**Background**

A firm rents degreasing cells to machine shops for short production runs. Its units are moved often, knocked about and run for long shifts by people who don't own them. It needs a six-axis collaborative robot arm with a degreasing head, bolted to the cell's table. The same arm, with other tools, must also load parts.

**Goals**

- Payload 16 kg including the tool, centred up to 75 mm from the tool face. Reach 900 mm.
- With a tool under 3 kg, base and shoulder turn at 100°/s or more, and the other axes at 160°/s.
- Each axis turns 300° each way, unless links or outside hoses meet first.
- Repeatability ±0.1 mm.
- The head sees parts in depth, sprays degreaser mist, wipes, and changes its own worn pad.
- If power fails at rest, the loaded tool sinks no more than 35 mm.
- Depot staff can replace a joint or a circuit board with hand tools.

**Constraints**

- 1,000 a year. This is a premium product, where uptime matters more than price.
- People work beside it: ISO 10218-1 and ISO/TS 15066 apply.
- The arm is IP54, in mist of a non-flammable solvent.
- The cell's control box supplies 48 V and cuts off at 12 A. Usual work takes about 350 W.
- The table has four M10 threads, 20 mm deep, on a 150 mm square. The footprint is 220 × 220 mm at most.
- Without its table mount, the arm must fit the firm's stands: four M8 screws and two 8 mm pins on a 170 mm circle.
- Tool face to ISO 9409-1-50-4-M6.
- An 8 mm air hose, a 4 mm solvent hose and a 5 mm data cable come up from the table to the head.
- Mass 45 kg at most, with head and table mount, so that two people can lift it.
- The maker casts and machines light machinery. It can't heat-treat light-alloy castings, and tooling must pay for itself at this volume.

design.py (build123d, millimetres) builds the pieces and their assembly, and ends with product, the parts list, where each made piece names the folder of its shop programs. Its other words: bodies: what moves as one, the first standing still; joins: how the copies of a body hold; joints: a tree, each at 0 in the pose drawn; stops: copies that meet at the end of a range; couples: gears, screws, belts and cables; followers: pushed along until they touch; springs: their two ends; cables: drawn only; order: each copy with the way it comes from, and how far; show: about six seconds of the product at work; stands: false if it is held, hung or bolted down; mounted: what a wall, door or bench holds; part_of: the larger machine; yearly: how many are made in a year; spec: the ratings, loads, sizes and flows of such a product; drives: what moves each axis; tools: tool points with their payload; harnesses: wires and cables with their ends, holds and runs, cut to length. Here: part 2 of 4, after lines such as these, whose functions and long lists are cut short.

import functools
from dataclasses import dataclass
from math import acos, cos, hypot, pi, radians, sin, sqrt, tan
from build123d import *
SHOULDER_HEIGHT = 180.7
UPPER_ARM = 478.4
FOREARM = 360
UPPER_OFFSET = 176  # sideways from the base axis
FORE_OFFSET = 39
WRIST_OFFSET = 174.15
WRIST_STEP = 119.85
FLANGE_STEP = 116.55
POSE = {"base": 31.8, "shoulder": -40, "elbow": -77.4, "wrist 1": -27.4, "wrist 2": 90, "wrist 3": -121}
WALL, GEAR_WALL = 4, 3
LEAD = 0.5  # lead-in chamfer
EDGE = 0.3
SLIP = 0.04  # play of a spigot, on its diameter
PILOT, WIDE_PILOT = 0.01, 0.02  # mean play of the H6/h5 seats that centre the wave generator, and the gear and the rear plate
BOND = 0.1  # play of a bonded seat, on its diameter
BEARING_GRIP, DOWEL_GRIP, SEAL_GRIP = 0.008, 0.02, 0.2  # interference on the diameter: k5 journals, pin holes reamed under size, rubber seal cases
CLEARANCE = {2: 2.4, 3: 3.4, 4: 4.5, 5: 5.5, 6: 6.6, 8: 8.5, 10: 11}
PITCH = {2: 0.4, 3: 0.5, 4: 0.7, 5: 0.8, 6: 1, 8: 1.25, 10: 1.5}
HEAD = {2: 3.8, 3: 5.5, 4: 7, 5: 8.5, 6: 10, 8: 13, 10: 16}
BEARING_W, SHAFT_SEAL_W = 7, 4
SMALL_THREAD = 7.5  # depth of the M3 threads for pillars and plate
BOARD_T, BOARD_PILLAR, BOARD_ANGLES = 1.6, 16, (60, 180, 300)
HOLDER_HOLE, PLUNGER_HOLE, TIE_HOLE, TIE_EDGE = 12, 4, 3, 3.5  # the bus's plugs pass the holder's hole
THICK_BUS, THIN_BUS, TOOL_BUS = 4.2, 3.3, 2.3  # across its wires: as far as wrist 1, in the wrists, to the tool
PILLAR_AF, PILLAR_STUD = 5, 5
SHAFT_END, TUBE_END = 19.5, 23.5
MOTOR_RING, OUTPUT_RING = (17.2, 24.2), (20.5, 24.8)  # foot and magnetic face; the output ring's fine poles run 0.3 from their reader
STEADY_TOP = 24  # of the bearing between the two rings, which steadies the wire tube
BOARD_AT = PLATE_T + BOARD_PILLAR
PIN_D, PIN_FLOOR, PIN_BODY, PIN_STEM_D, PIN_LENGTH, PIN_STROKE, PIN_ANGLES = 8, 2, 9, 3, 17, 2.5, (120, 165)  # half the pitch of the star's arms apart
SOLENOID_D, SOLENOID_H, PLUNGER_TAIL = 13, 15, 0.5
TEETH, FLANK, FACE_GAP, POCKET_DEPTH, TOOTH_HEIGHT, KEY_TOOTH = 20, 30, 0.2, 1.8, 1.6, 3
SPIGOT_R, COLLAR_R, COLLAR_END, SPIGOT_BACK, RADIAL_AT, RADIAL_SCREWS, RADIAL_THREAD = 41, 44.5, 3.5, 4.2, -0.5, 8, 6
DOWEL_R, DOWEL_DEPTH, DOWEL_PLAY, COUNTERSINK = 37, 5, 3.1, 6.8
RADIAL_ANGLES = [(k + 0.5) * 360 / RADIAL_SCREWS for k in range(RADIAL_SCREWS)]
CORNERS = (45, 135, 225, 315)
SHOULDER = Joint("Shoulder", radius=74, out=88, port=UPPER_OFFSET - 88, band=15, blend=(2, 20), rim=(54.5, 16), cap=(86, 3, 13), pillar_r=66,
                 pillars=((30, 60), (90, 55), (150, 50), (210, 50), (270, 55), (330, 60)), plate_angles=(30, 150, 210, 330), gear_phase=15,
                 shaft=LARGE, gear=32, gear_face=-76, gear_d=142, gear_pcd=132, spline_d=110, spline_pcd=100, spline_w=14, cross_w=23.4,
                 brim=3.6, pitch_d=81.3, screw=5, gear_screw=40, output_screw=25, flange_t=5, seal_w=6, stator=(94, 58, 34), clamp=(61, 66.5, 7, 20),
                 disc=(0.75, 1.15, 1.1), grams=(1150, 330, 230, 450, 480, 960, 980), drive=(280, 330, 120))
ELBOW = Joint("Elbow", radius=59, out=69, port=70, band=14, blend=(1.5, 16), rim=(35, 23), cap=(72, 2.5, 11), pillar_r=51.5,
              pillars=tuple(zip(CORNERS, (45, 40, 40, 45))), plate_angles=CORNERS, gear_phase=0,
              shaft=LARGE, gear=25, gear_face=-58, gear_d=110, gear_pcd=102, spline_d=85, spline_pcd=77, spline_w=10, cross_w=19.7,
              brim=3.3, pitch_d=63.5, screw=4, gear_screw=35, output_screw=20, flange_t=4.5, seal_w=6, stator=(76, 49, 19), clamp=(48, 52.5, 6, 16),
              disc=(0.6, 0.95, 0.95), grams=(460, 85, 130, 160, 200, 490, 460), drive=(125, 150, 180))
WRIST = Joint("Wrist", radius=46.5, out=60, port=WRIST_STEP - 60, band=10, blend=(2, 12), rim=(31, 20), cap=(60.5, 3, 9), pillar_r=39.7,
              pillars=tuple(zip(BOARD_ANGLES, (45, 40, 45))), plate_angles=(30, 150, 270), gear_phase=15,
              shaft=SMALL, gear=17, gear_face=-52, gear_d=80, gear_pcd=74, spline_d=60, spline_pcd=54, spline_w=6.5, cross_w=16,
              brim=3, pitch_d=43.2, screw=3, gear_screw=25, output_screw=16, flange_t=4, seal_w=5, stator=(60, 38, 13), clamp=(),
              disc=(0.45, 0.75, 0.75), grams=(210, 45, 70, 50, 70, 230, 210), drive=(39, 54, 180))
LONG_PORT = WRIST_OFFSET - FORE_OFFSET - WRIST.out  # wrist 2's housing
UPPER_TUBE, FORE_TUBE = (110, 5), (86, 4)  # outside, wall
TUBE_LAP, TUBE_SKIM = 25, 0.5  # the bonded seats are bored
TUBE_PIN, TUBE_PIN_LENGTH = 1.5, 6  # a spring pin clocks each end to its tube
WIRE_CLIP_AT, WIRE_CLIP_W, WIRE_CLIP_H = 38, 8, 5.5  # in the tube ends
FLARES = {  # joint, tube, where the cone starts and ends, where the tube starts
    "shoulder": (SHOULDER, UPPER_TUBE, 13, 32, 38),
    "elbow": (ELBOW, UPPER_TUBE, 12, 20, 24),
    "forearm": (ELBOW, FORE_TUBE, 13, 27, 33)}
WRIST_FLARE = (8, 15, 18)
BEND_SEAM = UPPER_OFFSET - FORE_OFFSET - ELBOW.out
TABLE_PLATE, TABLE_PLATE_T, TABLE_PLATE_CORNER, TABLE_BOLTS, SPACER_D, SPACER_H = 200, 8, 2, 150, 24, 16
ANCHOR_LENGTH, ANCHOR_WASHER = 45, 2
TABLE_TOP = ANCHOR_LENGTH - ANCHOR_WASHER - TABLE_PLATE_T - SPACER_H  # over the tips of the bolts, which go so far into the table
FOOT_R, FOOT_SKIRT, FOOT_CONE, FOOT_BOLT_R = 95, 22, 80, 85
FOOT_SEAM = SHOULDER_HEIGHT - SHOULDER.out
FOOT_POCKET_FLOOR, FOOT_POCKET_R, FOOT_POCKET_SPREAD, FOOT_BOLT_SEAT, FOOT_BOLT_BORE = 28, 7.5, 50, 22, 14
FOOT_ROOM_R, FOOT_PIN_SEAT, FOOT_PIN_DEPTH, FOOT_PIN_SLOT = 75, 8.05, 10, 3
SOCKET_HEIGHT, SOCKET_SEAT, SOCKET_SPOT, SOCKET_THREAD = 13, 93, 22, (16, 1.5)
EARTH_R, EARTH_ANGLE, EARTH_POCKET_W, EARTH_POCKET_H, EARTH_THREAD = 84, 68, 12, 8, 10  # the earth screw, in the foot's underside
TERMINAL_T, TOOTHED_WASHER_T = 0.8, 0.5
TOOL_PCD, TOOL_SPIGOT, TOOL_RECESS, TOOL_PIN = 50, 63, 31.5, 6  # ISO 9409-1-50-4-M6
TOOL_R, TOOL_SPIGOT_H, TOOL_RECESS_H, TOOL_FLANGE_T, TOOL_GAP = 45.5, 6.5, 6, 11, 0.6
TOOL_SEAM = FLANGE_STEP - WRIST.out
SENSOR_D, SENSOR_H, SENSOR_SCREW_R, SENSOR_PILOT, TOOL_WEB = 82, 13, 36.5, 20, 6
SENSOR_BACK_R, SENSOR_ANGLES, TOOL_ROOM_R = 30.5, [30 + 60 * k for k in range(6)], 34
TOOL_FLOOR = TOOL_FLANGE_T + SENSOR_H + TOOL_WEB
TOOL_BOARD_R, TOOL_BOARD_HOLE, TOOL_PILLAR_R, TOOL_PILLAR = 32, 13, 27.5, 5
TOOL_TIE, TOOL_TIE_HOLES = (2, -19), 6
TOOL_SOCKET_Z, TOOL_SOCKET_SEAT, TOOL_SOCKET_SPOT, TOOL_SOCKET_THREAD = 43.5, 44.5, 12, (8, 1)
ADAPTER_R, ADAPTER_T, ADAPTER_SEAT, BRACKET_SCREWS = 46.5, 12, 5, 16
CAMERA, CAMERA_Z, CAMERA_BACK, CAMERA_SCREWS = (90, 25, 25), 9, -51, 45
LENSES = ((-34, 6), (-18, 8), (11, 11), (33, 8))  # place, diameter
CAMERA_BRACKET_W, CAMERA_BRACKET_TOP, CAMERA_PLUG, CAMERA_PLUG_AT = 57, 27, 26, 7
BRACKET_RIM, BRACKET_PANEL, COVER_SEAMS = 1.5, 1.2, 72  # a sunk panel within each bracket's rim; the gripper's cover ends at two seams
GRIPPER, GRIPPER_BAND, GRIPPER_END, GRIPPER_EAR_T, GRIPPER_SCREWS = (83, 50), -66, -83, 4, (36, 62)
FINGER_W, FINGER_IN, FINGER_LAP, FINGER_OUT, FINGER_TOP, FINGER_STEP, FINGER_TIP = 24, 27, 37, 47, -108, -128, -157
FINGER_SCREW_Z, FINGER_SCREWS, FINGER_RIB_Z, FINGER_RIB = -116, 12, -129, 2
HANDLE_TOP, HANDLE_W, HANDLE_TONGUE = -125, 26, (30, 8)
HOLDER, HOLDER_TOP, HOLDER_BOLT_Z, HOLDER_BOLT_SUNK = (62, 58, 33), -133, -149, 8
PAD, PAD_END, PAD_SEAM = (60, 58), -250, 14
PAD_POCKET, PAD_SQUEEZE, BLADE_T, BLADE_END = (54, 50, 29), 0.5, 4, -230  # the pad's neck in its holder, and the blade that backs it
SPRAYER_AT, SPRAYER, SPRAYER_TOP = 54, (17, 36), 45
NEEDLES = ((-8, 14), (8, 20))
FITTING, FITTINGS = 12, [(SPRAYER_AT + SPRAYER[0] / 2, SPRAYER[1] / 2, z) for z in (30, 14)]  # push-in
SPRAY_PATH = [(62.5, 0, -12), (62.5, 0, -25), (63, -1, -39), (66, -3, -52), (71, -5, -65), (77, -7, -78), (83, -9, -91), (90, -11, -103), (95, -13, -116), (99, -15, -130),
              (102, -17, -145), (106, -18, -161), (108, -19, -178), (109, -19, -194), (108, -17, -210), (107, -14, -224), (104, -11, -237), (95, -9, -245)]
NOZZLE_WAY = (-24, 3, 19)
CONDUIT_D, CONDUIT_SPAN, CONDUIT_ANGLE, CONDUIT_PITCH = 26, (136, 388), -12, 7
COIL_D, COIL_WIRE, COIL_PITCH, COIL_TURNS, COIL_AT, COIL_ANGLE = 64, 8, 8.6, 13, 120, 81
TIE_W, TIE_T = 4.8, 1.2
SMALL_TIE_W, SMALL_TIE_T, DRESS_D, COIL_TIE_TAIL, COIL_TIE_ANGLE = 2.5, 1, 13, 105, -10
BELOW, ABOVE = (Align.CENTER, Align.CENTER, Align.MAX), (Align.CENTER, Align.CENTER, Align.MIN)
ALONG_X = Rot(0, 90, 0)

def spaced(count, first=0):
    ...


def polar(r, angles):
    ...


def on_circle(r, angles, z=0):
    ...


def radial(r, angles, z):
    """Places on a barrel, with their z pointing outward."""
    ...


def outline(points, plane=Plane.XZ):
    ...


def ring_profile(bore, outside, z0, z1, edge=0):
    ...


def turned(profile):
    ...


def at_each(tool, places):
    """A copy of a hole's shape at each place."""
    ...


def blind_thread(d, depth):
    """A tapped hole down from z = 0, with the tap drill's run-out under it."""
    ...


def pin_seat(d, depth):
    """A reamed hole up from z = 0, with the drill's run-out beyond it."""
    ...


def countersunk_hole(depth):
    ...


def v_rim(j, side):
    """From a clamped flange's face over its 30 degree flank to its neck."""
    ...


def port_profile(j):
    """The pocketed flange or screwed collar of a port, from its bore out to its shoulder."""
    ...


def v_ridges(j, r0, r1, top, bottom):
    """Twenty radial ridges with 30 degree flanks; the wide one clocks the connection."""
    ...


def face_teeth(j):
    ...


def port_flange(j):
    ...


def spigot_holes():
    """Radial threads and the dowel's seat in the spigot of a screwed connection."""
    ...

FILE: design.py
def make_circlip(s):
    with BuildPart() as clip:
        with BuildSketch():
            with Locations((-0.4, 0)):
                Circle(0.6 * s.groove)
            Circle(s.groove / 2, mode=Mode.SUBTRACT)
            with Locations((s.groove / 2, 0)):
                Rectangle(8, 2.5, mode=Mode.SUBTRACT)
        extrude(amount=s.clip_t)
    return clip.part


def make_motor_encoder_ring(s):
    """A cup with the magnets on its rim. Its lip stands on the shaft's end, and a puller takes it under its floor."""
    (foot, top), (_, _, outside, width), hub = MOTOR_RING, s.steady, s.brake / 2
    seat, step, lip = (outside - BEARING_GRIP) / 2, STEADY_TOP - width, SHAFT_END + 0.5
    return turned([(hub, foot, -EDGE), (s.motor_ring_r, foot), (s.motor_ring_r, top), (seat, top), (seat, step), (seat - 1, step), (seat - 1, step - 0.5),
                   (hub + 1.5, step - 0.5), (hub + 1.5, lip), (s.bore / 2, lip), (s.bore / 2, SHAFT_END), (hub, SHAFT_END)])


def make_output_encoder_ring(s):
    """Its lip stands on the wire tube's end, and its skirt is free to slide in the bearing."""
    (foot, top), (_, bore, _, width) = OUTPUT_RING, s.steady
    r, hem = (bore - PILOT) / 2, STEADY_TOP - width
    return turned([(s.tube / 2, foot, -EDGE), (r - 1.5, foot), (r - 1.5, hem), (r, hem, -EDGE), (r, top), (s.passage / 2, top, 1.2), (s.passage / 2, TUBE_END), (s.tube / 2, TUBE_END)])


def make_solenoid():
    room = 10 + PIN_STROKE
    return turned([(1.55, 0), (SOLENOID_D / 2, 0), (SOLENOID_D / 2, SOLENOID_H, -LEAD), (1.55, SOLENOID_H), (1.55, room), (3.05, room), (3.05, 2), (1.55, 2)])


def make_plunger():
    """With the cap off, two fingers on the tails free the brake."""
    tip, tail = PIN_FLOOR + PIN_LENGTH - BOARD_AT - BOARD_T, SOLENOID_H + PLUNGER_TAIL
    return turned([(0, tip), (1.5, tip), (1.5, 2), (3, 2), (3, 10), (1.5, 10), (1.5, tail, -EDGE), (0, tail)])


def make_wire_holder(bundle):
    waist, lip = HOLDER_HOLE / 2, HOLDER_HOLE / 2 + 1
    return turned([(bundle / 2, -1, -LEAD), (lip, -1, -LEAD), (lip, 0), (waist, 0), (waist, BOARD_T), (lip, BOARD_T), (lip, BOARD_T + 2, -LEAD), (bundle / 2, BOARD_T + 2, -LEAD)])


# ======== Tubes, bend and foot
def tube_lap(tube, start):
    """A tube end's shoulder and the spigot on which the tube is bonded."""
    outside, wall = tube
    spigot = outside / 2 - wall + TUBE_SKIM - BOND / 2
    return [(outside / 2, start), (spigot, start), (spigot, start + TUBE_LAP, -1), (spigot - 3, start + TUBE_LAP, -LEAD)]


def tube_pin(tube, z, angle=0):
    """The middle of a clocking pin, in the tube's end face."""
    return on_circle((tube[0] - tube[1] + TUBE_SKIM) / 2, [angle], z)[0]


def tube_pin_hole():
    r, depth = TUBE_PIN / 2, TUBE_PIN_LENGTH / 2 + 0.5
    return turned([(0, -depth - r * tan(radians(20))), (r, -depth), (r, depth), (0, depth + r * tan(radians(20)))])


def flare_profile(which):
    j, tube, cone, waist, start = FLARES[which]
    lap, mouth = tube_lap(tube, start), j.spline_d / 2
    bore = lap[-1][0]
    return [(mouth, FACE_GAP), *v_rim(j, 1), (j.neck_r, j.band / 2), (j.port_r, j.band / 2, -EDGE), (j.port_r, cone, 6), (tube[0] / 2, waist, 10), *lap, (bore, waist), (mouth, cone)]


def make_flare(which):
    j, tube, *_, start = FLARES[which]
    with BuildPart() as flare:
        revolve(outline(flare_profile(which)), Axis.Z)
        add(face_teeth(j))
        add(tube_pin(tube, start) * tube_pin_hole(), mode=Mode.SUBTRACT)
    return flare.part


def wrist_flare_profile():
    (cone, waist, start), spigot, half, bore = WRIST_FLARE, SPIGOT_R - SLIP / 2, WRIST.band / 2, SPIGOT_R - 10
    lap = tube_lap(FORE_TUBE, start)
    return [(bore, -half, -LEAD), (spigot, -half, -LEAD), (spigot, half), (WRIST.port_r, half, -EDGE), (WRIST.port_r, cone, 6), (FORE_TUBE[0] / 2, waist, 10), *lap, (lap[-1][0], waist), (bore, half)]


def make_wrist_flare():
    with BuildPart() as flare:
        revolve(outline(wrist_flare_profile()), Axis.Z)
        add(spigot_holes(), mode=Mode.SUBTRACT)
        add(tube_pin(FORE_TUBE, WRIST_FLARE[2], 180) * tube_pin_hole(), mode=Mode.SUBTRACT)
    return flare.part


def tube_profile(tube, length):
    outside, bore = tube[0] / 2, tube[0] / 2 - tube[1]
    seat, depth = bore + TUBE_SKIM, TUBE_LAP + 1
    return [(seat, 0, -LEAD), (outside, 0), (outside, length), (seat, length, -LEAD), (seat, length - depth), (bore, length - depth - TUBE_SKIM), (bore, depth + TUBE_SKIM), (seat, depth)]


def make_tube(tube, length):
    with BuildPart() as arm:
        revolve(outline(tube_profile(tube, length)), Axis.Z)
        add(at_each(tube_pin_hole(), [tube_pin(tube, z) for z in (0, length)]), mode=Mode.SUBTRACT)
    return arm.part


def wire_clip_offset(tube):
    return WIRE_CLIP_H - tube_lap(tube, 0)[-1][0]


def make_wire_clip(tube):
    """Its foam pad takes the curve of the tube end's bore"""
    with BuildPart() as clip:
        with BuildSketch():
            Circle(THICK_BUS / 2 + 1.6)
            with Locations((-WIRE_CLIP_H, 0)):
                Rectangle(5, 2 * WIRE_CLIP_W)
            with Locations((-wire_clip_offset(tube), 0)):
                Circle(WIRE_CLIP_H - wire_clip_offset(tube), mode=Mode.INTERSECT)
            Circle(THICK_BUS / 2, mode=Mode.SUBTRACT)
            Rectangle(THICK_BUS, 1.5, align=(Align.MIN, Align.CENTER), mode=Mode.SUBTRACT)
        extrude(amount=WIRE_CLIP_W / 2, both=True)
    return clip.part


BEND_RADIUS = BEND_SEAM - ELBOW.band / 2
BEND_ENDS = (Pos(0, 0, BEND_SEAM), Pos(BEND_SEAM, 0, 0) * ALONG_X)


def bend_body(r):
    with BuildPart() as body:
        with BuildSketch(Plane.XY.offset(BEND_RADIUS)):
            Circle(r)
        revolve(axis=Axis((BEND_RADIUS, 0, BEND_RADIUS), (0, -1, 0)), revolution_arc=90)
    return body.part


def bend_room():
    """Cored out up to the two flanges"""
    behind = BEND_RADIUS - ELBOW.port_web
    with BuildPart() as room:
        add(bend_body(ELBOW.port_r - WALL))
        split(bisect_by=Plane.XY.offset(behind), keep=Keep.BOTTOM)
        split(bisect_by=Plane.YZ.offset(behind), keep=Keep.BOTTOM)
        with Locations(*BEND_ENDS):
            Cylinder(ELBOW.port_bore, BEND_SEAM - behind + 3, align=BELOW)
    return room.part


def make_elbow_bend():
    with BuildPart() as bend:
        add(bend_body(ELBOW.port_r))
        add(bend_room(), mode=Mode.SUBTRACT)
        with Locations(*BEND_ENDS):
            add(port_flange(ELBOW))
    return bend.part


def foot_profile():
    flange = [(r, z + FOOT_SEAM, *ease) for r, z, *ease in port_profile(SHOULDER)]
    ceiling, shoulder = flange[0][1], flange[-1][1]
    return [*flange, (SHOULDER.port_r, shoulder, -EDGE), (SHOULDER.port_r, FOOT_CONE, 20), (FOOT_R, FOOT_SKIRT, 25), (FOOT_R, 0, -LEAD), (FOOT_ROOM_R, 0),
            (FOOT_ROOM_R - 2.5, FOOT_CONE - 18), (SHOULDER.port_r - 7, ceiling, 4)]


def foot_pocket():
    """The V-shaped pocket over a bolt, for the bolt on +x."""
    apex, run = FOOT_BOLT_R - FOOT_POCKET_R / sin(radians(FOOT_POCKET_SPREAD)), 25
    side = run * tan(radians(FOOT_POCKET_SPREAD))
    return [(apex, 0, FOOT_POCKET_R), (apex + run, -side), (apex + run, side)]


def earth_seat():
    return on_circle(EARTH_R, [EARTH_ANGLE], EARTH_POCKET_H)[0]


def make_foot():
    with BuildPart() as foot:
        revolve(outline(foot_profile()), Axis.Z)
        add([Pos(0, 0, FOOT_SEAM) * v for v in v_ridges(SHOULDER, SHOULDER.port_bore - 2, SHOULDER.clamp[0] + 1, 0, -FACE_GAP - POCKET_DEPTH)], mode=Mode.SUBTRACT)
        for angle in CORNERS:
            extrude(outline(foot_pocket(), Plane.XY.offset(FOOT_POCKET_FLOOR).rotated((0, 0, angle))), FOOT_CONE, dir=(0, 0, 1), mode=Mode.SUBTRACT)
        with Locations(on_circle(FOOT_BOLT_R, CORNERS, FOOT_POCKET_FLOOR)):
            CounterBoreHole(CLEARANCE[8] / 2, FOOT_BOLT_BORE / 2, FOOT_POCKET_FLOOR - FOOT_BOLT_SEAT)
        add(Pos(-FOOT_BOLT_R, 0) * pin_seat(FOOT_PIN_SEAT, FOOT_PIN_DEPTH), mode=Mode.SUBTRACT)
        with BuildSketch():
            with Locations((FOOT_BOLT_R, 0)):
                SlotCenterToCenter(FOOT_PIN_SLOT, FOOT_PIN_SEAT)
        extrude(amount=FOOT_PIN_DEPTH, mode=Mode.SUBTRACT)
        with Locations(radial(SOCKET_SEAT, [90], SOCKET_HEIGHT)):
            Cylinder(SOCKET_SPOT / 2, 5, align=ABOVE, mode=Mode.SUBTRACT)
            Cylinder(SOCKET_THREAD[0] / 2, 30, align=BELOW, mode=Mode.SUBTRACT)
        with BuildSketch(Plane(earth_seat())):
            with Locations((-EARTH_POCKET_W / 2, 0)):
                SlotCenterToCenter(EARTH_POCKET_W, EARTH_POCKET_W)
        extrude(amount=-EARTH_POCKET_H, mode=Mode.SUBTRACT)
        add(earth_seat() * Rot(180, 0, 0) * blind_thread(4, EARTH_THREAD), mode=Mode.SUBTRACT)
    return foot.part


def make_table_plate():
    with BuildPart() as plate:
        with BuildSketch():
            RectangleRounded(TABLE_PLATE, TABLE_PLATE, TABLE_PLATE_CORNER)
        extrude(amount=TABLE_PLATE_T)
        with GridLocations(TABLE_BOLTS, TABLE_BOLTS, 2, 2):
            Hole(CLEARANCE[10] / 2)
        with Locations(polar(FOOT_BOLT_R, CORNERS)):
            Hole(8 / 2)
        with Locations(polar(FOOT_BOLT_R, (0, 180))):
            Hole((8 - DOWEL_GRIP) / 2)
    return plate.part


def spacer_profile():
    return ring_profile(CLEARANCE[10], SPACER_D, 0, SPACER_H, LEAD)


def make_spacer():
    return turned(spacer_profile())


# ======== Tool flange
def tool_housing_profile():
    shoulder, collar, skirt, room = TOOL_SEAM - WRIST.band / 2, TOOL_SEAM + COLLAR_END, TOOL_FLANGE_T + TOOL_GAP, TOOL_ROOM_R
    sensor_r, sensor_top, passage = (SENSOR_D + SLIP) / 2, TOOL_FLOOR - TOOL_WEB, TOOL_BOARD_HOLE / 2 + 2
    return [(passage, sensor_top, -LEAD), (sensor_r, sensor_top), (sensor_r, skirt, -LEAD), (TOOL_R, skirt, -LEAD), (TOOL_R, shoulder, -EDGE), (COLLAR_R, shoulder),
            (COLLAR_R, collar, -EDGE), (SPIGOT_R, collar, -LEAD), (SPIGOT_R, shoulder), (room, shoulder), (room, TOOL_FLOOR), (passage, TOOL_FLOOR, -LEAD)]


def make_tool_housing():
    with BuildPart() as housing:
        revolve(outline(tool_housing_profile()), Axis.Z)
        add(at_each(countersunk_hole(5), radial(COLLAR_R, RADIAL_ANGLES, TOOL_SEAM + RADIAL_AT)), mode=Mode.SUBTRACT)
        with Locations(on_circle(SENSOR_BACK_R, SENSOR_ANGLES, TOOL_FLOOR)):
            Hole(CLEARANCE[3] / 2)
        with Locations(on_circle(TOOL_PILLAR_R, BOARD_ANGLES, TOOL_FLOOR)):
            Hole(3 / 2)
        with Locations(radial(TOOL_SOCKET_SEAT, [90], TOOL_SOCKET_Z)):
            Cylinder(TOOL_SOCKET_SPOT / 2, 3, align=ABOVE, mode=Mode.SUBTRACT)
            Cylinder(TOOL_SOCKET_THREAD[0] / 2, 14, align=BELOW, mode=Mode.SUBTRACT)
        with Locations((-DOWEL_R, 0, TOOL_SEAM - WRIST.band / 2)):
            Cylinder(DOWEL_PLAY / 2, DOWEL_DEPTH, align=BELOW, mode=Mode.SUBTRACT)
    return housing.part


def tool_flange_profile():
    pilot = (SENSOR_PILOT - SLIP) / 2
    return [(0, TOOL_RECESS_H), (TOOL_RECESS / 2, TOOL_RECESS_H), (TOOL_RECESS / 2, 0, -LEAD), (TOOL_SPIGOT / 2, 0, -LEAD), (TOOL_SPIGOT / 2, TOOL_SPIGOT_H),
            (TOOL_R, TOOL_SPIGOT_H, -1), (TOOL_R, TOOL_FLANGE_T, -EDGE), (pilot, TOOL_FLANGE_T), (pilot, TOOL_FLANGE_T + 2, -LEAD), (0, TOOL_FLANGE_T + 2)]


def make_tool_flange():
    with BuildPart() as flange:
        revolve(outline(tool_flange_profile()), Axis.Z)
        with Locations(polar(TOOL_PCD / 2, CORNERS)):
            Hole(6 / 2)
        with Locations(polar(TOOL_PCD / 2, [90])):
            Hole(TOOL_PIN / 2)
        add(at_each(Rot(180, 0, 0) * countersunk_hole(6), on_circle(SENSOR_SCREW_R, spaced(len(SENSOR_ANGLES)), TOOL_SPIGOT_H)), mode=Mode.SUBTRACT)
    return flange.part


def make_force_sensor():
    with BuildPart() as sensor:
        revolve(outline([(0, 2.5), (SENSOR_PILOT / 2, 2.5), (SENSOR_PILOT / 2, 0, -LEAD), (SENSOR_D / 2 - 1, 0), (SENSOR_D / 2 - 1, SENSOR_H / 2),
                         (SENSOR_D / 2, SENSOR_H / 2), (SENSOR_D / 2, SENSOR_H, -LEAD), (0, SENSOR_H)]), Axis.Z)
        with Locations(on_circle(SENSOR_SCREW_R, spaced(len(SENSOR_ANGLES))) + on_circle(SENSOR_BACK_R, SENSOR_ANGLES, SENSOR_H)):
            Cylinder(3 / 2, 2 * SMALL_THREAD, mode=Mode.SUBTRACT)
    return sensor.part


def tool_tie_holes():
    return [(TOOL_TIE[0], TOOL_TIE[1] + side * TOOL_TIE_HOLES / 2) for side in (-1, 1)]


def make_tool_board():
    with BuildPart() as board:
        with BuildSketch():
            Circle(TOOL_BOARD_R)
            Circle(TOOL_BOARD_HOLE / 2, mode=Mode.SUBTRACT)
            with Locations(polar(TOOL_PILLAR_R, BOARD_ANGLES)):
                Circle(3.2 / 2, mode=Mode.SUBTRACT)
            with Locations(tool_tie_holes()):
                Circle(TIE_HOLE / 2, mode=Mode.SUBTRACT)
        extrude(amount=BOARD_T)
    return board.part


def make_socket(thread, tail, flats, nose):
    """A round panel socket, with its seat at z = 0."""
    with BuildPart() as socket:
        Cylinder(thread / 2, tail, align=BELOW)
        with BuildSketch():
            RegularPolygon(flats / 2, 6, major_radius=False)
        extrude(amount=3)
        Cylinder(thread / 2, nose, align=ABOVE)
        with Locations((0, 0, nose)):
            Cylinder(thread / 2 - 1, nose - 4, align=BELOW, mode=Mode.SUBTRACT)
    return socket.part


# ======== Degreasing head
BRACKET_Z = -ADAPTER_T / 2
CAMERA_SIDE = [Pos(x, 0, BRACKET_Z) * Rot(90, 0, 0) for x in (-BRACKET_SCREWS / 2, BRACKET_SCREWS / 2)]
SPRAYER_SIDE = [Pos(0, y, BRACKET_Z) * ALONG_X for y in (-BRACKET_SCREWS / 2, BRACKET_SCREWS / 2)]
SPARE_SIDE = [Pos(0, 0, BRACKET_Z) * Rot(0, -90, 0)]
BRACKET_THREAD, BRACKET_RECESS = 16, 2.4
GRIPPER_HOLES = [(x * GRIPPER_SCREWS[0] / 2, y * GRIPPER_SCREWS[1] / 2) for x in (-1, 1) for y in (-1, 1)]
FINGER_HOLES = [Pos(0, y, FINGER_SCREW_Z) * ALONG_X for y in (-FINGER_SCREWS / 2, FINGER_SCREWS / 2)]


def adapter_profile():
    pilot = (TOOL_RECESS - SLIP) / 2
    return [(10, -ADAPTER_T, -LEAD), (ADAPTER_R, -ADAPTER_T, -LEAD), (ADAPTER_R, 0, -LEAD), (pilot, 0), (pilot, 4, -LEAD), (10, 4, -LEAD)]


def make_adapter():
    with BuildPart() as adapter:
        revolve(outline(adapter_profile()), Axis.Z)
        with Locations(on_circle(TOOL_PCD / 2, CORNERS, -ADAPTER_SEAT)):
            Hole(CLEARANCE[6] / 2)
            Cylinder(11 / 2, ADAPTER_T, align=BELOW, mode=Mode.SUBTRACT)
        with Locations(polar(TOOL_PCD / 2, [90])):
            Hole((TOOL_PIN - DOWEL_GRIP) / 2)
        with Locations(GRIPPER_HOLES):
            Hole(4 / 2)
        add(at_each(Pos(0, 0, ADAPTER_R) * blind_thread(4, BRACKET_THREAD), CAMERA_SIDE + SPRAYER_SIDE + SPARE_SIDE), mode=Mode.SUBTRACT)
    return adapter.part


def make_camera_bracket():
    with BuildPart() as bracket:
        with BuildSketch(Plane.XY.offset(-ADAPTER_T)):
            with Locations((0, CAMERA_BACK + 5)):
                RectangleRounded(CAMERA_BRACKET_W, 10, 1.5)
            Circle(ADAPTER_R, mode=Mode.SUBTRACT)
        extrude(amount=ADAPTER_T + CAMERA_BRACKET_TOP)
        with BuildSketch(Plane.XZ.offset(-CAMERA_BACK)):
            with Locations((0, CAMERA_BRACKET_TOP - BRACKET_RIM)):
                RectangleRounded(CAMERA_BRACKET_W - 4 * BRACKET_RIM, 8, 1, align=(Align.CENTER, Align.MAX))
        extrude(amount=-BRACKET_PANEL, mode=Mode.SUBTRACT)
        with Locations([place * Pos(0, 0, -CAMERA_BACK) for place in CAMERA_SIDE]):
            CounterBoreHole(CLEARANCE[4] / 2, 8.2 / 2, BRACKET_RECESS)
        with Locations(Plane.ZX.offset(CAMERA_BACK + 5)):
            with Locations((CAMERA_Z, -CAMERA_SCREWS / 2), (CAMERA_Z, CAMERA_SCREWS / 2)):
                Hole(CLEARANCE[3] / 2)
                Cylinder(6.5 / 2, 10, align=ABOVE, mode=Mode.SUBTRACT)
    return bracket.part


def make_sprayer_bracket():
    side = SPRAYER[1] / 2 + 8
    with BuildPart() as bracket:
        with BuildSketch(Plane.XY.offset(-ADAPTER_T)):
            add(outline([(SPRAYER_AT - 14, -side, 2), (SPRAYER_AT, -side, 7), (SPRAYER_AT, side, 7), (SPRAYER_AT - 14, side, 2)], Plane.XY))
            Circle(ADAPTER_R, mode=Mode.SUBTRACT)
        extrude(amount=ADAPTER_T + SPRAYER_TOP)
        with BuildSketch(Plane.XY.offset(SPRAYER_TOP)):
            with Locations((SPRAYER_AT - BRACKET_RIM, 0)):
                RectangleRounded(12, 2 * (side - BRACKET_RIM), 7 - BRACKET_RIM, align=(Align.MAX, Align.CENTER))
            Circle(ADAPTER_R + BRACKET_RIM, mode=Mode.SUBTRACT)
        extrude(amount=-BRACKET_PANEL, mode=Mode.SUBTRACT)
        with Locations(SPRAYER_SIDE):
            Hole(CLEARANCE[4] / 2)
    return bracket.part

def make_camera():
    width, depth, height = CAMERA
    with BuildPart() as camera:
        with BuildSketch(Plane.XZ):
            SlotOverall(width, height)
        extrude(amount=depth)
        fillet(camera.edges().filter_by(Plane.XZ), 2)
        with BuildSketch(Plane.XZ.offset(depth)):
            SlotOverall(width - 6, height - 6)
        extrude(amount=-1.5, mode=Mode.SUBTRACT)
        with Locations((0, -6, height / 2)):  # two rows of vents, and a hole between
            Cylinder(1.2, 2, mode=Mode.SUBTRACT)
            with GridLocations(33, 0, 2, 1):
                with GridLocations(2.8, 0, 10, 1):
                    Box(1.5, 4, 2, mode=Mode.SUBTRACT)
        with Locations(Plane.XZ):
            with GridLocations(CAMERA_SCREWS, 0, 2, 1):
                Cylinder(3 / 2, 4, align=ABOVE, mode=Mode.SUBTRACT)
    return camera.part


def make_camera_window():
    width, depth, height = CAMERA
    with BuildPart() as window:
        with BuildSketch(Plane.XZ.offset(depth)):
            SlotOverall(width - 6, height - 6)
        extrude(amount=-1.5)
        with BuildSketch(Plane.XZ.offset(depth)):  # the projector's pane
            with Locations((LENSES[2][0], 0)):
                SlotOverall(18, 13)
        extrude(amount=-0.3, mode=Mode.SUBTRACT)
        with BuildSketch(Plane.XZ.offset(depth)):  # a ring round each lens
            for x, d in LENSES:
                with Locations((x, 0)):
                    Circle(d / 2)
                    Circle(d / 4, mode=Mode.SUBTRACT)
        extrude(amount=-1, mode=Mode.SUBTRACT)
    return window.part


def make_camera_plug():
    with BuildPart() as plug:
        with BuildSketch(Plane.YZ.offset(CAMERA[0] / 2)):
            with Locations((-CAMERA_PLUG_AT, 0)):
                SlotOverall(12, 6.5, rotation=90)
        extrude(amount=CAMERA_PLUG - 10)
        with Locations(Pos(CAMERA[0] / 2 + CAMERA_PLUG, -CAMERA_PLUG_AT, 0) * ALONG_X):
            Cone(3.2, 2.8, 10, align=BELOW)
    return plug.part


def make_gripper():
    with BuildPart() as gripper:
        with BuildSketch(Plane.XY.offset(-ADAPTER_T)):
            RectangleRounded(*GRIPPER, 5)
        extrude(amount=GRIPPER_BAND + ADAPTER_T)
        with Locations((0, 0, GRIPPER_BAND)):
            with GridLocations(COVER_SEAMS, GRIPPER[1], 2, 2):
                Box(0.6, 1, -ADAPTER_T - GRIPPER_BAND, align=ABOVE, mode=Mode.SUBTRACT)
        with BuildSketch(Plane.XY.offset(-ADAPTER_T)):
            RectangleRounded(GRIPPER_SCREWS[0] + 12, GRIPPER_SCREWS[1] + 10, 5)
            with Locations(GRIPPER_HOLES):
                Circle(CLEARANCE[4] / 2, mode=Mode.SUBTRACT)
        extrude(amount=-GRIPPER_EAR_T)
        with Locations((0, 0, -ADAPTER_T)):
            Cylinder(10 - SLIP / 2, 3, align=ABOVE)
    return gripper.part


def make_gripper_lamp():
    with BuildPart() as lamp:
        with BuildSketch(Plane.XZ.offset(GRIPPER[1] / 2)):
            with Locations((0, -27)):
                SlotOverall(9, 4.5)
        extrude(amount=0.8)
    return lamp.part


def jaw_rail(play):
    """The T section on which a jaw runs."""
    y, neck, head, step, top = -12, 3 + play, 6 + play, GRIPPER_END + 4 - play, GRIPPER_END + 10 + play
    return [(y - neck, GRIPPER_END - 1), (y + neck, GRIPPER_END - 1), (y + neck, step), (y + head, step), (y + head, top), (y - head, top), (y - head, step), (y - neck, step)]


def make_gripper_guide():
    with BuildPart() as guide:
        with BuildSketch(Plane.XY.offset(GRIPPER_END)):
            RectangleRounded(GRIPPER[0] + 1, GRIPPER[1] + 1, 5)
        extrude(amount=GRIPPER_BAND - GRIPPER_END)
        chamfer(guide.edges().group_by(Axis.Z)[0], 1.5)
        for turn in (0, 180):
            extrude(outline(jaw_rail(0.05), Plane.YZ.rotated((0, 0, turn))), GRIPPER[0], both=True, mode=Mode.SUBTRACT)
    return guide.part


def make_jaw():
    top = GRIPPER_END - 0.3
    with BuildPart() as jaw:
        extrude(outline([(FINGER_IN, top), (FINGER_IN, FINGER_TOP), (FINGER_LAP, FINGER_TOP), (FINGER_LAP, FINGER_STEP), (FINGER_OUT, FINGER_STEP), (FINGER_OUT, top, -3)]), FINGER_W / 2, both=True)
        extrude(outline([(4, top), (4, top - 9, 5), (40, top - 9), (40, top)], Plane.XZ.offset(12)), 8, both=True)
        with Locations((7, -4.5, top)):  # the rack
            Box(38, 8, 2, align=BELOW)
        extrude(outline(jaw_rail(0), Plane.YZ.offset(4)), 30, dir=(1, 0, 0))
        with Locations([place * Pos(0, 0, FINGER_OUT) for place in FINGER_HOLES]):
            CounterBoreHole(CLEARANCE[4] / 2, 4, 5)
    return jaw.part


def finger_rib(x):
    return [(x, FINGER_RIB_Z - FINGER_RIB), (x - FINGER_RIB, FINGER_RIB_Z), (x, FINGER_RIB_Z + FINGER_RIB)]


def make_finger():
    """Its step clears the pad's holder by as much as its rib can draw the handle in."""
    cheek = HOLDER[0] / 2 + 0.4
    with BuildPart() as finger:
        extrude(outline([(FINGER_IN, FINGER_TOP), (FINGER_LAP, FINGER_TOP), (FINGER_LAP, FINGER_STEP), (FINGER_OUT, FINGER_STEP), (FINGER_OUT, FINGER_TIP + 14, 16), (cheek + 3, FINGER_TIP),
                         (cheek, FINGER_TIP), (cheek, FINGER_RIB_Z - FINGER_RIB), *finger_rib(FINGER_IN)]), FINGER_W / 2, both=True)
        with Locations([place * Pos(0, 0, FINGER_LAP) for place in FINGER_HOLES]):  # seats of the brass inserts
            Cylinder(5 / 2, 8, align=BELOW, mode=Mode.SUBTRACT)
    return finger.part


def pad_blade():
    """The handle's tongue, which runs on through the holder and tapers inside the pad"""
    (width, thick), mouth = HANDLE_TONGUE, HOLDER_TOP - HOLDER[2]
    side = [(thick / 2, HOLDER_TOP), (thick / 2, mouth), (BLADE_T / 2, BLADE_END, 1.5)]
    with BuildPart() as blade:
        extrude(outline([*side, *[(-y, *rest) for y, *rest in reversed(side)]], Plane.YZ), width / 2, both=True)
    return blade.part


def make_pad_handle():
    side = [(FINGER_IN, HOLDER_TOP), *finger_rib(FINGER_IN), (FINGER_IN, HANDLE_TOP)]
    with BuildPart() as handle:
        extrude(outline([*side, *[(-x, z) for x, z in reversed(side)]]), HANDLE_W / 2, both=True)
        with BuildSketch(Plane.XY.offset(HANDLE_TOP)):  # a notch toward each finger
            with GridLocations(2 * FINGER_IN, 0, 2, 1):
                RectangleRounded(36, HANDLE_W - 8, 6)
        extrude(amount=-6, mode=Mode.SUBTRACT)
        with BuildSketch(Plane.XY.offset(HANDLE_TOP)):  # the waist between them
            with GridLocations(0, HANDLE_W + 20, 1, 2):
                Circle(14)
        extrude(amount=-4, mode=Mode.SUBTRACT)
        add(pad_blade())
        with Locations(Pos(0, 0, HOLDER_BOLT_Z) * Rot(90, 0, 0)):
            Hole(CLEARANCE[4] / 2)
    return handle.part


def pad_neck(squeeze):
    """The holder's cup, with two ribs that pinch the pad at the bolt"""
    width, depth, height = PAD_POCKET
    with BuildPart() as neck:
        with BuildSketch(Plane.XY.offset(HOLDER_TOP - HOLDER[2])):
            Rectangle(width + 2 * squeeze, depth + 2 * squeeze)
            with GridLocations(0, HOLDER[1], 1, 2):
                RectangleRounded(12 - 2 * squeeze, 2 * (HOLDER_BOLT_SUNK + 2 - squeeze), 2, mode=Mode.SUBTRACT)
        extrude(amount=height)
    return neck.part


def make_pad_holder():
    width, depth, height = HOLDER
    with BuildPart() as holder:
        with BuildSketch(Plane.XY.offset(HOLDER_TOP)):
            chamfer(Rectangle(width, depth).vertices(), 2)
            Rectangle(HANDLE_TONGUE[0] + 0.4, HANDLE_TONGUE[1] + 0.4, mode=Mode.SUBTRACT)
        extrude(amount=-height)
        add(pad_neck(0), mode=Mode.SUBTRACT)
        with BuildSketch(Plane.XZ.offset(depth / 2)):
            with Locations((0, HOLDER_BOLT_Z)):
                RegularPolygon(7.4 / 2, 6, major_radius=False)
        extrude(amount=-4, mode=Mode.SUBTRACT)
        with Locations(Pos(0, depth / 2, HOLDER_BOLT_Z) * Rot(-90, 0, 0)):
            CounterBoreHole(CLEARANCE[4] / 2, 4, HOLDER_BOLT_SUNK)
    return holder.part


def make_pad():
    (width, depth), top = PAD, HOLDER_TOP - HOLDER[2]
    with BuildPart() as pad:
        extrude(outline([(-depth / 2, top), (-depth / 2, PAD_END, 14), (depth / 2, PAD_END, 14), (depth / 2, top)], Plane.YZ), width / 2, both=True)
        fillet([e for e in pad.edges().filter_by(Plane.YZ) if e.center().Z < top - 1], 5)
        with Locations((PAD_SEAM, -depth / 2, top)):  # the cloth's lapped seam
            Box(2, 1.2, top - PAD_END - 14, align=BELOW)
        add(pad_neck(PAD_SQUEEZE))  # the bolt goes through its cloth and sponge
        add(pad_blade(), mode=Mode.SUBTRACT)
        with Locations(Pos(0, 0, HOLDER_BOLT_Z) * Rot(90, 0, 0)):
            Hole(4 / 2)
    return pad.part


def make_sprayer():
    # air and solvent pass the needle valves and the jointed hose in passages of the bought unit, which is drawn solid
    width, depth = SPRAYER
    with BuildPart() as sprayer:
        with Locations((SPRAYER_AT + width / 2, 0, -ADAPTER_T)):
            Box(width, depth, ADAPTER_T + SPRAYER_TOP, align=ABOVE)
        chamfer(sprayer.edges(), 0.8)
        with Locations([Pos(SPRAYER_AT + width, y, z) * ALONG_X for y, z in NEEDLES]):
            Cylinder(6.5, 14, align=ABOVE)
        with Locations([Pos(*at) * Rot(-90, 0, 0) for at in FITTINGS]):
            Cylinder(6, FITTING, align=ABOVE)
        with Locations(SPRAYER_SIDE):
            Hole(CLEARANCE[4] / 2, 2 * SPRAYER_AT)
    return sprayer.part


def make_needle():
    with BuildPart() as needle:
        revolve(outline([(0, 0), (4, 0), (4, 3), (2, 3), (2, 13), (4.5, 13, -LEAD), (4.5, 17, -LEAD), (0, 17)]), Axis.Z)
        with BuildSketch():  # gland nut
            RegularPolygon(5.8, 6)
        extrude(amount=3)
        with BuildSketch(Plane.XY.offset(5)):
            RegularPolygon(4.6, 6)
        extrude(amount=2.5)
        with Locations((0, 0, 15)):  # knurl
            with PolarLocations(4.5, 16):
                Box(0.7, 0.7, 4, rotation=(0, 0, 45), mode=Mode.SUBTRACT)
    return needle.part


def make_spray_hose():
    """Ball and socket links, each a skirt that narrows to the next one's ball."""
    with BuildPart() as hose:
        for k, (start, end) in enumerate(zip(SPRAY_PATH, SPRAY_PATH[1:])):
            way = Vector(end) - Vector(start)
            back = -3 if k else 0
            link = turned([(0, back), (6, back), (8.3, 2, 3), (4.4, way.length - 3.5), (4.4, way.length + 1), (0, way.length + 1)])
            add(Plane(start, z_dir=way).location * link)
        with Locations(Plane(SPRAY_PATH[-1], z_dir=NOZZLE_WAY)):
            Sphere(6)
            with Locations((0, 0, 4.4)):
                Cylinder(8, 20, align=ABOVE, mode=Mode.SUBTRACT)
    return hose.part


def make_nozzle():
    with BuildPart() as nozzle:
        revolve(outline([(0, 4.4), (7, 4.4, -1), (7.5, 13), (4.5, 20), (0, 20)]), Axis.Z)
        with BuildSketch(Plane.XY.offset(8)):  # spanner flats
            Circle(9)
            RegularPolygon(13.5 / 2, 6, major_radius=False, mode=Mode.SUBTRACT)
        extrude(amount=12, mode=Mode.SUBTRACT)
    return nozzle.part


def make_nozzle_tip():
    return turned([(0, 20), (4, 20), (4, 24), (1.5, 32), (0.5, 32), (0.5, 24), (0, 24)])


# ======== Hose guides
def make_conduit():
    crest, root, length = CONDUIT_D / 2, CONDUIT_D / 2 - 2.5, CONDUIT_SPAN[1] - CONDUIT_SPAN[0]
    ribs = [(r, z + dz) for z in range(0, length, CONDUIT_PITCH) for r, dz in ((root, 0), (crest, 2.5), (crest, CONDUIT_PITCH - 2.5))]
    return turned([(root - 1, 0), *ribs, (root, length), (root - 1, length)])


def make_coil():
    with BuildPart() as coil:
        with BuildLine() as path:
            Helix(COIL_PITCH, COIL_PITCH * COIL_TURNS, (COIL_D - COIL_WIRE) / 2)
        with BuildSketch(Plane(path.line @ 0, z_dir=path.line % 0)):
            Circle(COIL_WIRE / 2)
        sweep(is_frenet=True)
    return coil.part


def make_tie(tube_d, guide_d, lock_angle):
    """Drawn tight round a tube and the hose guide that lies on it."""
    with BuildPart() as tie:
        with BuildSketch():
            for more, mode in ((TIE_T, Mode.ADD), (0, Mode.SUBTRACT)):
                Circle(tube_d / 2 + more, mode=mode)
                with Locations(((tube_d + guide_d) / 2, 0)):
                    Circle(guide_d / 2 + more, mode=mode)
                with Locations((tube_d / 2, 0)):
                    Rectangle(guide_d, guide_d / 2 + 2 * more, mode=mode)
            with Locations(Rot(0, 0, lock_angle) * Pos(tube_d / 2 + 3.5, 0)):
                Rectangle(6, 8)
        extrude(amount=TIE_W / 2, both=True)
    return tie.part


def make_small_tie(d, tail):
    with BuildPart() as tie:
        with BuildSketch():
            Circle(d / 2 + SMALL_TIE_T)
            with Locations((d / 2, 0)):
                Rectangle(4.5, 4, align=(Align.MIN, Align.CENTER))
                Rectangle(4.5 + tail, SMALL_TIE_T, align=(Align.MIN, Align.CENTER))
            Circle(d / 2, mode=Mode.SUBTRACT)
        extrude(amount=SMALL_TIE_W / 2, both=True)
    return tie.part


# ======== Standard parts
def make_screw(standard, d, length):
    r = d / 2
    head = {"ISO4762": [(r, 0), (HEAD[d] / 2, 0), (HEAD[d] / 2, d, -d / 10), (0, d)],
            "ISO7380": [(r, 0), (0.95 * d, 0), (0.95 * d, 0.1 * d), (0.75 * d, 0.38 * d), (0.42 * d, 0.55 * d), (0, 0.55 * d)],
            "ISO10642": [(r, -0.62 * d), (1.12 * d, 0), (0, 0)]}[standard]
    with BuildPart() as screw:
        revolve(outline([(0, -length), (r, -length, -0.12 * d), *head]), Axis.Z)
        with BuildSketch(Plane.XY.offset(head[-1][1])):
            RegularPolygon(d * (0.4 if standard == "ISO4762" else 0.33), 6, major_radius=False)
        extrude(amount=-d * (0.55 if standard == "ISO4762" else 0.4), mode=Mode.SUBTRACT)
    return screw.part


def make_pillar(length):
    with BuildPart() as pillar:
        with BuildSketch():
            RegularPolygon(PILLAR_AF / 2, 6, major_radius=False, rotation=30)
        extrude(amount=length)
        Cylinder(3 / 2, PILLAR_STUD, align=BELOW)
        with Locations((0, 0, length)):
            Cylinder(3 / 2, min(SMALL_THREAD, length - 0.6), align=BELOW, mode=Mode.SUBTRACT)
    return pillar.part


def make_dowel(d, length):
    return turned([(0, 0), (d / 2, 0, -d / 10), (d / 2, length, -d / 10), (0, length)])


def make_spring_pin():
    with BuildPart() as pin:
        revolve(outline(ring_profile(TUBE_PIN - 0.6, TUBE_PIN + 2 * DOWEL_GRIP, -TUBE_PIN_LENGTH / 2, TUBE_PIN_LENGTH / 2, 0.1)), Axis.Z, revolution_arc=345)
    return pin.part


def make_nut():
    with BuildPart() as nut:
        with BuildSketch():
            RegularPolygon(7 / 2, 6, major_radius=False)
            Circle(4 / 2, mode=Mode.SUBTRACT)
        extrude(amount=3.2)
    return nut.part


def make_washer():
    return turned(ring_profile(10.5, 20, 0, ANCHOR_WASHER))


def make_toothed_washer():
    return turned(ring_profile(4.3, 8, 0, TOOTHED_WASHER_T))  # pressed flat and without its teeth


def make_insert():
    return turned(ring_profile(4, 5, -6, 0))


# ======== Where the copies stand, what holds them, and in which order they go in
PLACES, BODIES, JOINS, ORDER = {}, {"foot": []}, [], []
PIECES, MODULES, CLIPS = {}, {}, {}
BUS_IN = dict(zip(POSE, 3 * [("Large", THICK_BUS)] + 2 * [("Small", THIN_BUS)] + [("Tool", TOOL_BUS)]))  # each joint's wire tube
JOINTS, COUPLES, FOLLOWERS, DRIVES, SPRINGS, STOPS, HARNESSES = ([] for _ in range(7))
GREY, BLUE, BRIGHT, RUBBER = "#77787a paint", "#9cc3df plastic", "aluminium", "black rubber"
CASTING = "aluminium A356"
FLIP = Rot(180, 0, 0)

TABLE = Pos(0, 0, TABLE_TOP)
FOOT_AT = TABLE * Pos(0, 0, SPACER_H + TABLE_PLATE_T)
FOOT_JOIN = FOOT_AT * Pos(0, 0, FOOT_SEAM)
J1 = FOOT_AT * Pos(0, 0, SHOULDER_HEIGHT) * Rot(0, 0, 180 + POSE["base"])
J1_PORT = J1 * Pos(SHOULDER.port, 0, 0) * ALONG_X
J2 = J1_PORT * Pos(0, 0, SHOULDER.out) * Rot(0, 0, 180 + POSE["shoulder"])
J2_PORT = J2 * Pos(SHOULDER.port, 0, 0) * ALONG_X
J3 = J2 * Pos(UPPER_ARM, 0, 0) * Rot(0, 0, 180)
J3_PORT = J3 * Pos(ELBOW.port, 0, 0) * ALONG_X
BEND = J2 * Pos(UPPER_ARM, 0, FORE_OFFSET - UPPER_OFFSET) * Rot(0, 0, POSE["elbow"])
BEND_IN, BEND_OUT = (BEND * end for end in BEND_ENDS)
J4 = BEND * Pos(FOREARM, 0, 0) * Rot(0, 180, 0)
J4_PORT = J4 * Pos(WRIST.port, 0, 0) * ALONG_X
J5 = J4 * Pos(0, 0, FORE_OFFSET - WRIST_OFFSET) * Rot(0, 0, 180 + POSE["wrist 1"]) * Rot(0, -90, 0)
J5_PORT = J5 * Pos(LONG_PORT, 0, 0) * ALONG_X
J6 = J5 * Pos(0, 0, -WRIST_STEP) * Rot(0, 0, POSE["wrist 2"]) * Rot(0, -90, 0)
J6_PORT = J6 * Pos(WRIST.port, 0, 0) * ALONG_X
TOOL = J6 * Pos(0, 0, -FLANGE_STEP) * Rot(0, 0, POSE["wrist 3"])
TOOL_JOIN = TOOL * Pos(0, 0, TOOL_SEAM)
TURNING_SEAMS = (FOOT_JOIN, J1_PORT, BEND_IN, J5_PORT, J6_PORT, TOOL_JOIN)
CONDUIT_SIDE = J2 * ALONG_X * Rot(0, 0, CONDUIT_ANGLE)
CONDUIT = CONDUIT_SIDE * Pos((UPPER_TUBE[0] + CONDUIT_D) / 2, 0, 0)
COIL_SIDE = BEND * ALONG_X * Rot(0, 0, COIL_ANGLE)
COIL = COIL_SIDE * Pos((FORE_TUBE[0] + COIL_D) / 2, 0, 0)


def spot(frame, x=0, y=0, z=0):
    return [round(v, 4) for v in (frame * Pos(x, y, z)).position]


def way(frame, x=0, y=0, z=1):
    return [round(v, 7) for v in ((frame * Pos(x, y, z)).position - frame.position).normalized()]


def made(name, material, finish=BRIGHT, **more):
    PIECES[name] = {"folder": name.lower().replace(" ", "_"), "material": material, "finish": finish, **more}
    return name


def bought(name, sold_as, **more):
    PIECES[name] = {"bought": sold_as, **more}
    return name


def screw(d, length, standard="ISO4762"):
    # the joints' screws are class 12.9; all screws but the caps' are set with thread locker, which also seals them and is not among the joins
    kind = {"ISO4762": "Screw", "ISO7380": "Button screw", "ISO10642": "Countersunk screw"}[standard]
    return bought(f"{kind} M{d}x{length}", f"{standard} M{d}x{length}")


def thread(d, place, depth, male=False, pitch=None):
    return {"male": male, "d": d, "pitch": pitch or PITCH[d], "from": spot(place), "to": spot(place, z=depth)}


def pillar(length):
    return bought(f"Pillar M3x{length}", f"hexagon spacer M3 x {length}, male and female", material="brass", finish="brass",
                  threads=[thread(3, Pos(), -PILLAR_STUD, True), thread(3, Pos(0, 0, length), -min(SMALL_THREAD, length - 0.6))])


def copies(piece, body, *places):
    first = len(PLACES.setdefault(piece, []))
    PLACES[piece] += places
    names = [f"{piece}-{first + k + 1}" for k in range(len(places))]
    BODIES.setdefault(body, []).extend(names)
    return names


def copy(piece, body, place):
    return copies(piece, body, place)[0]


def put(names, frame=None, side=1, travel=60):
    names = [names] if isinstance(names, str) else names
    return {"put": names, "from": way(frame, z=side), "travel": travel} if frame else {"put": names}


def screws_in_turn(piece, body, places, travel=30):
    return [put(copy(piece, body, place), place, travel=travel) for place in places]


def bonding_screws(length, body, places, travel):
    """M4 screws on toothed washers, which bite through paint and oxide."""
    washer = bought("Toothed washer M4", "serrated lock washer DIN 6798 A 4.3", material="spring steel", finish="zinc steel")
    return [put(copies(washer, body, *places), places[0], travel=travel),
            put(copies(screw(4, length), body, *[place * Pos(0, 0, TOOTHED_WASHER_T) for place in places]), places[0], travel=travel)]


def bearing(size, place, inner_body, outer_body):
    number, bore, outside, width = (*size, BEARING_W)[:4]
    sold_as = f"deep groove ball bearing {number}-2RZ, {bore} x {outside} x {width}, sealed on both sides"
    return [copy(bought(f"Bearing {number} {ring} ring", sold_as, material="steel", finish="steel"), body, place) for ring, body in (("inner", inner_body), ("outer", outer_body))]
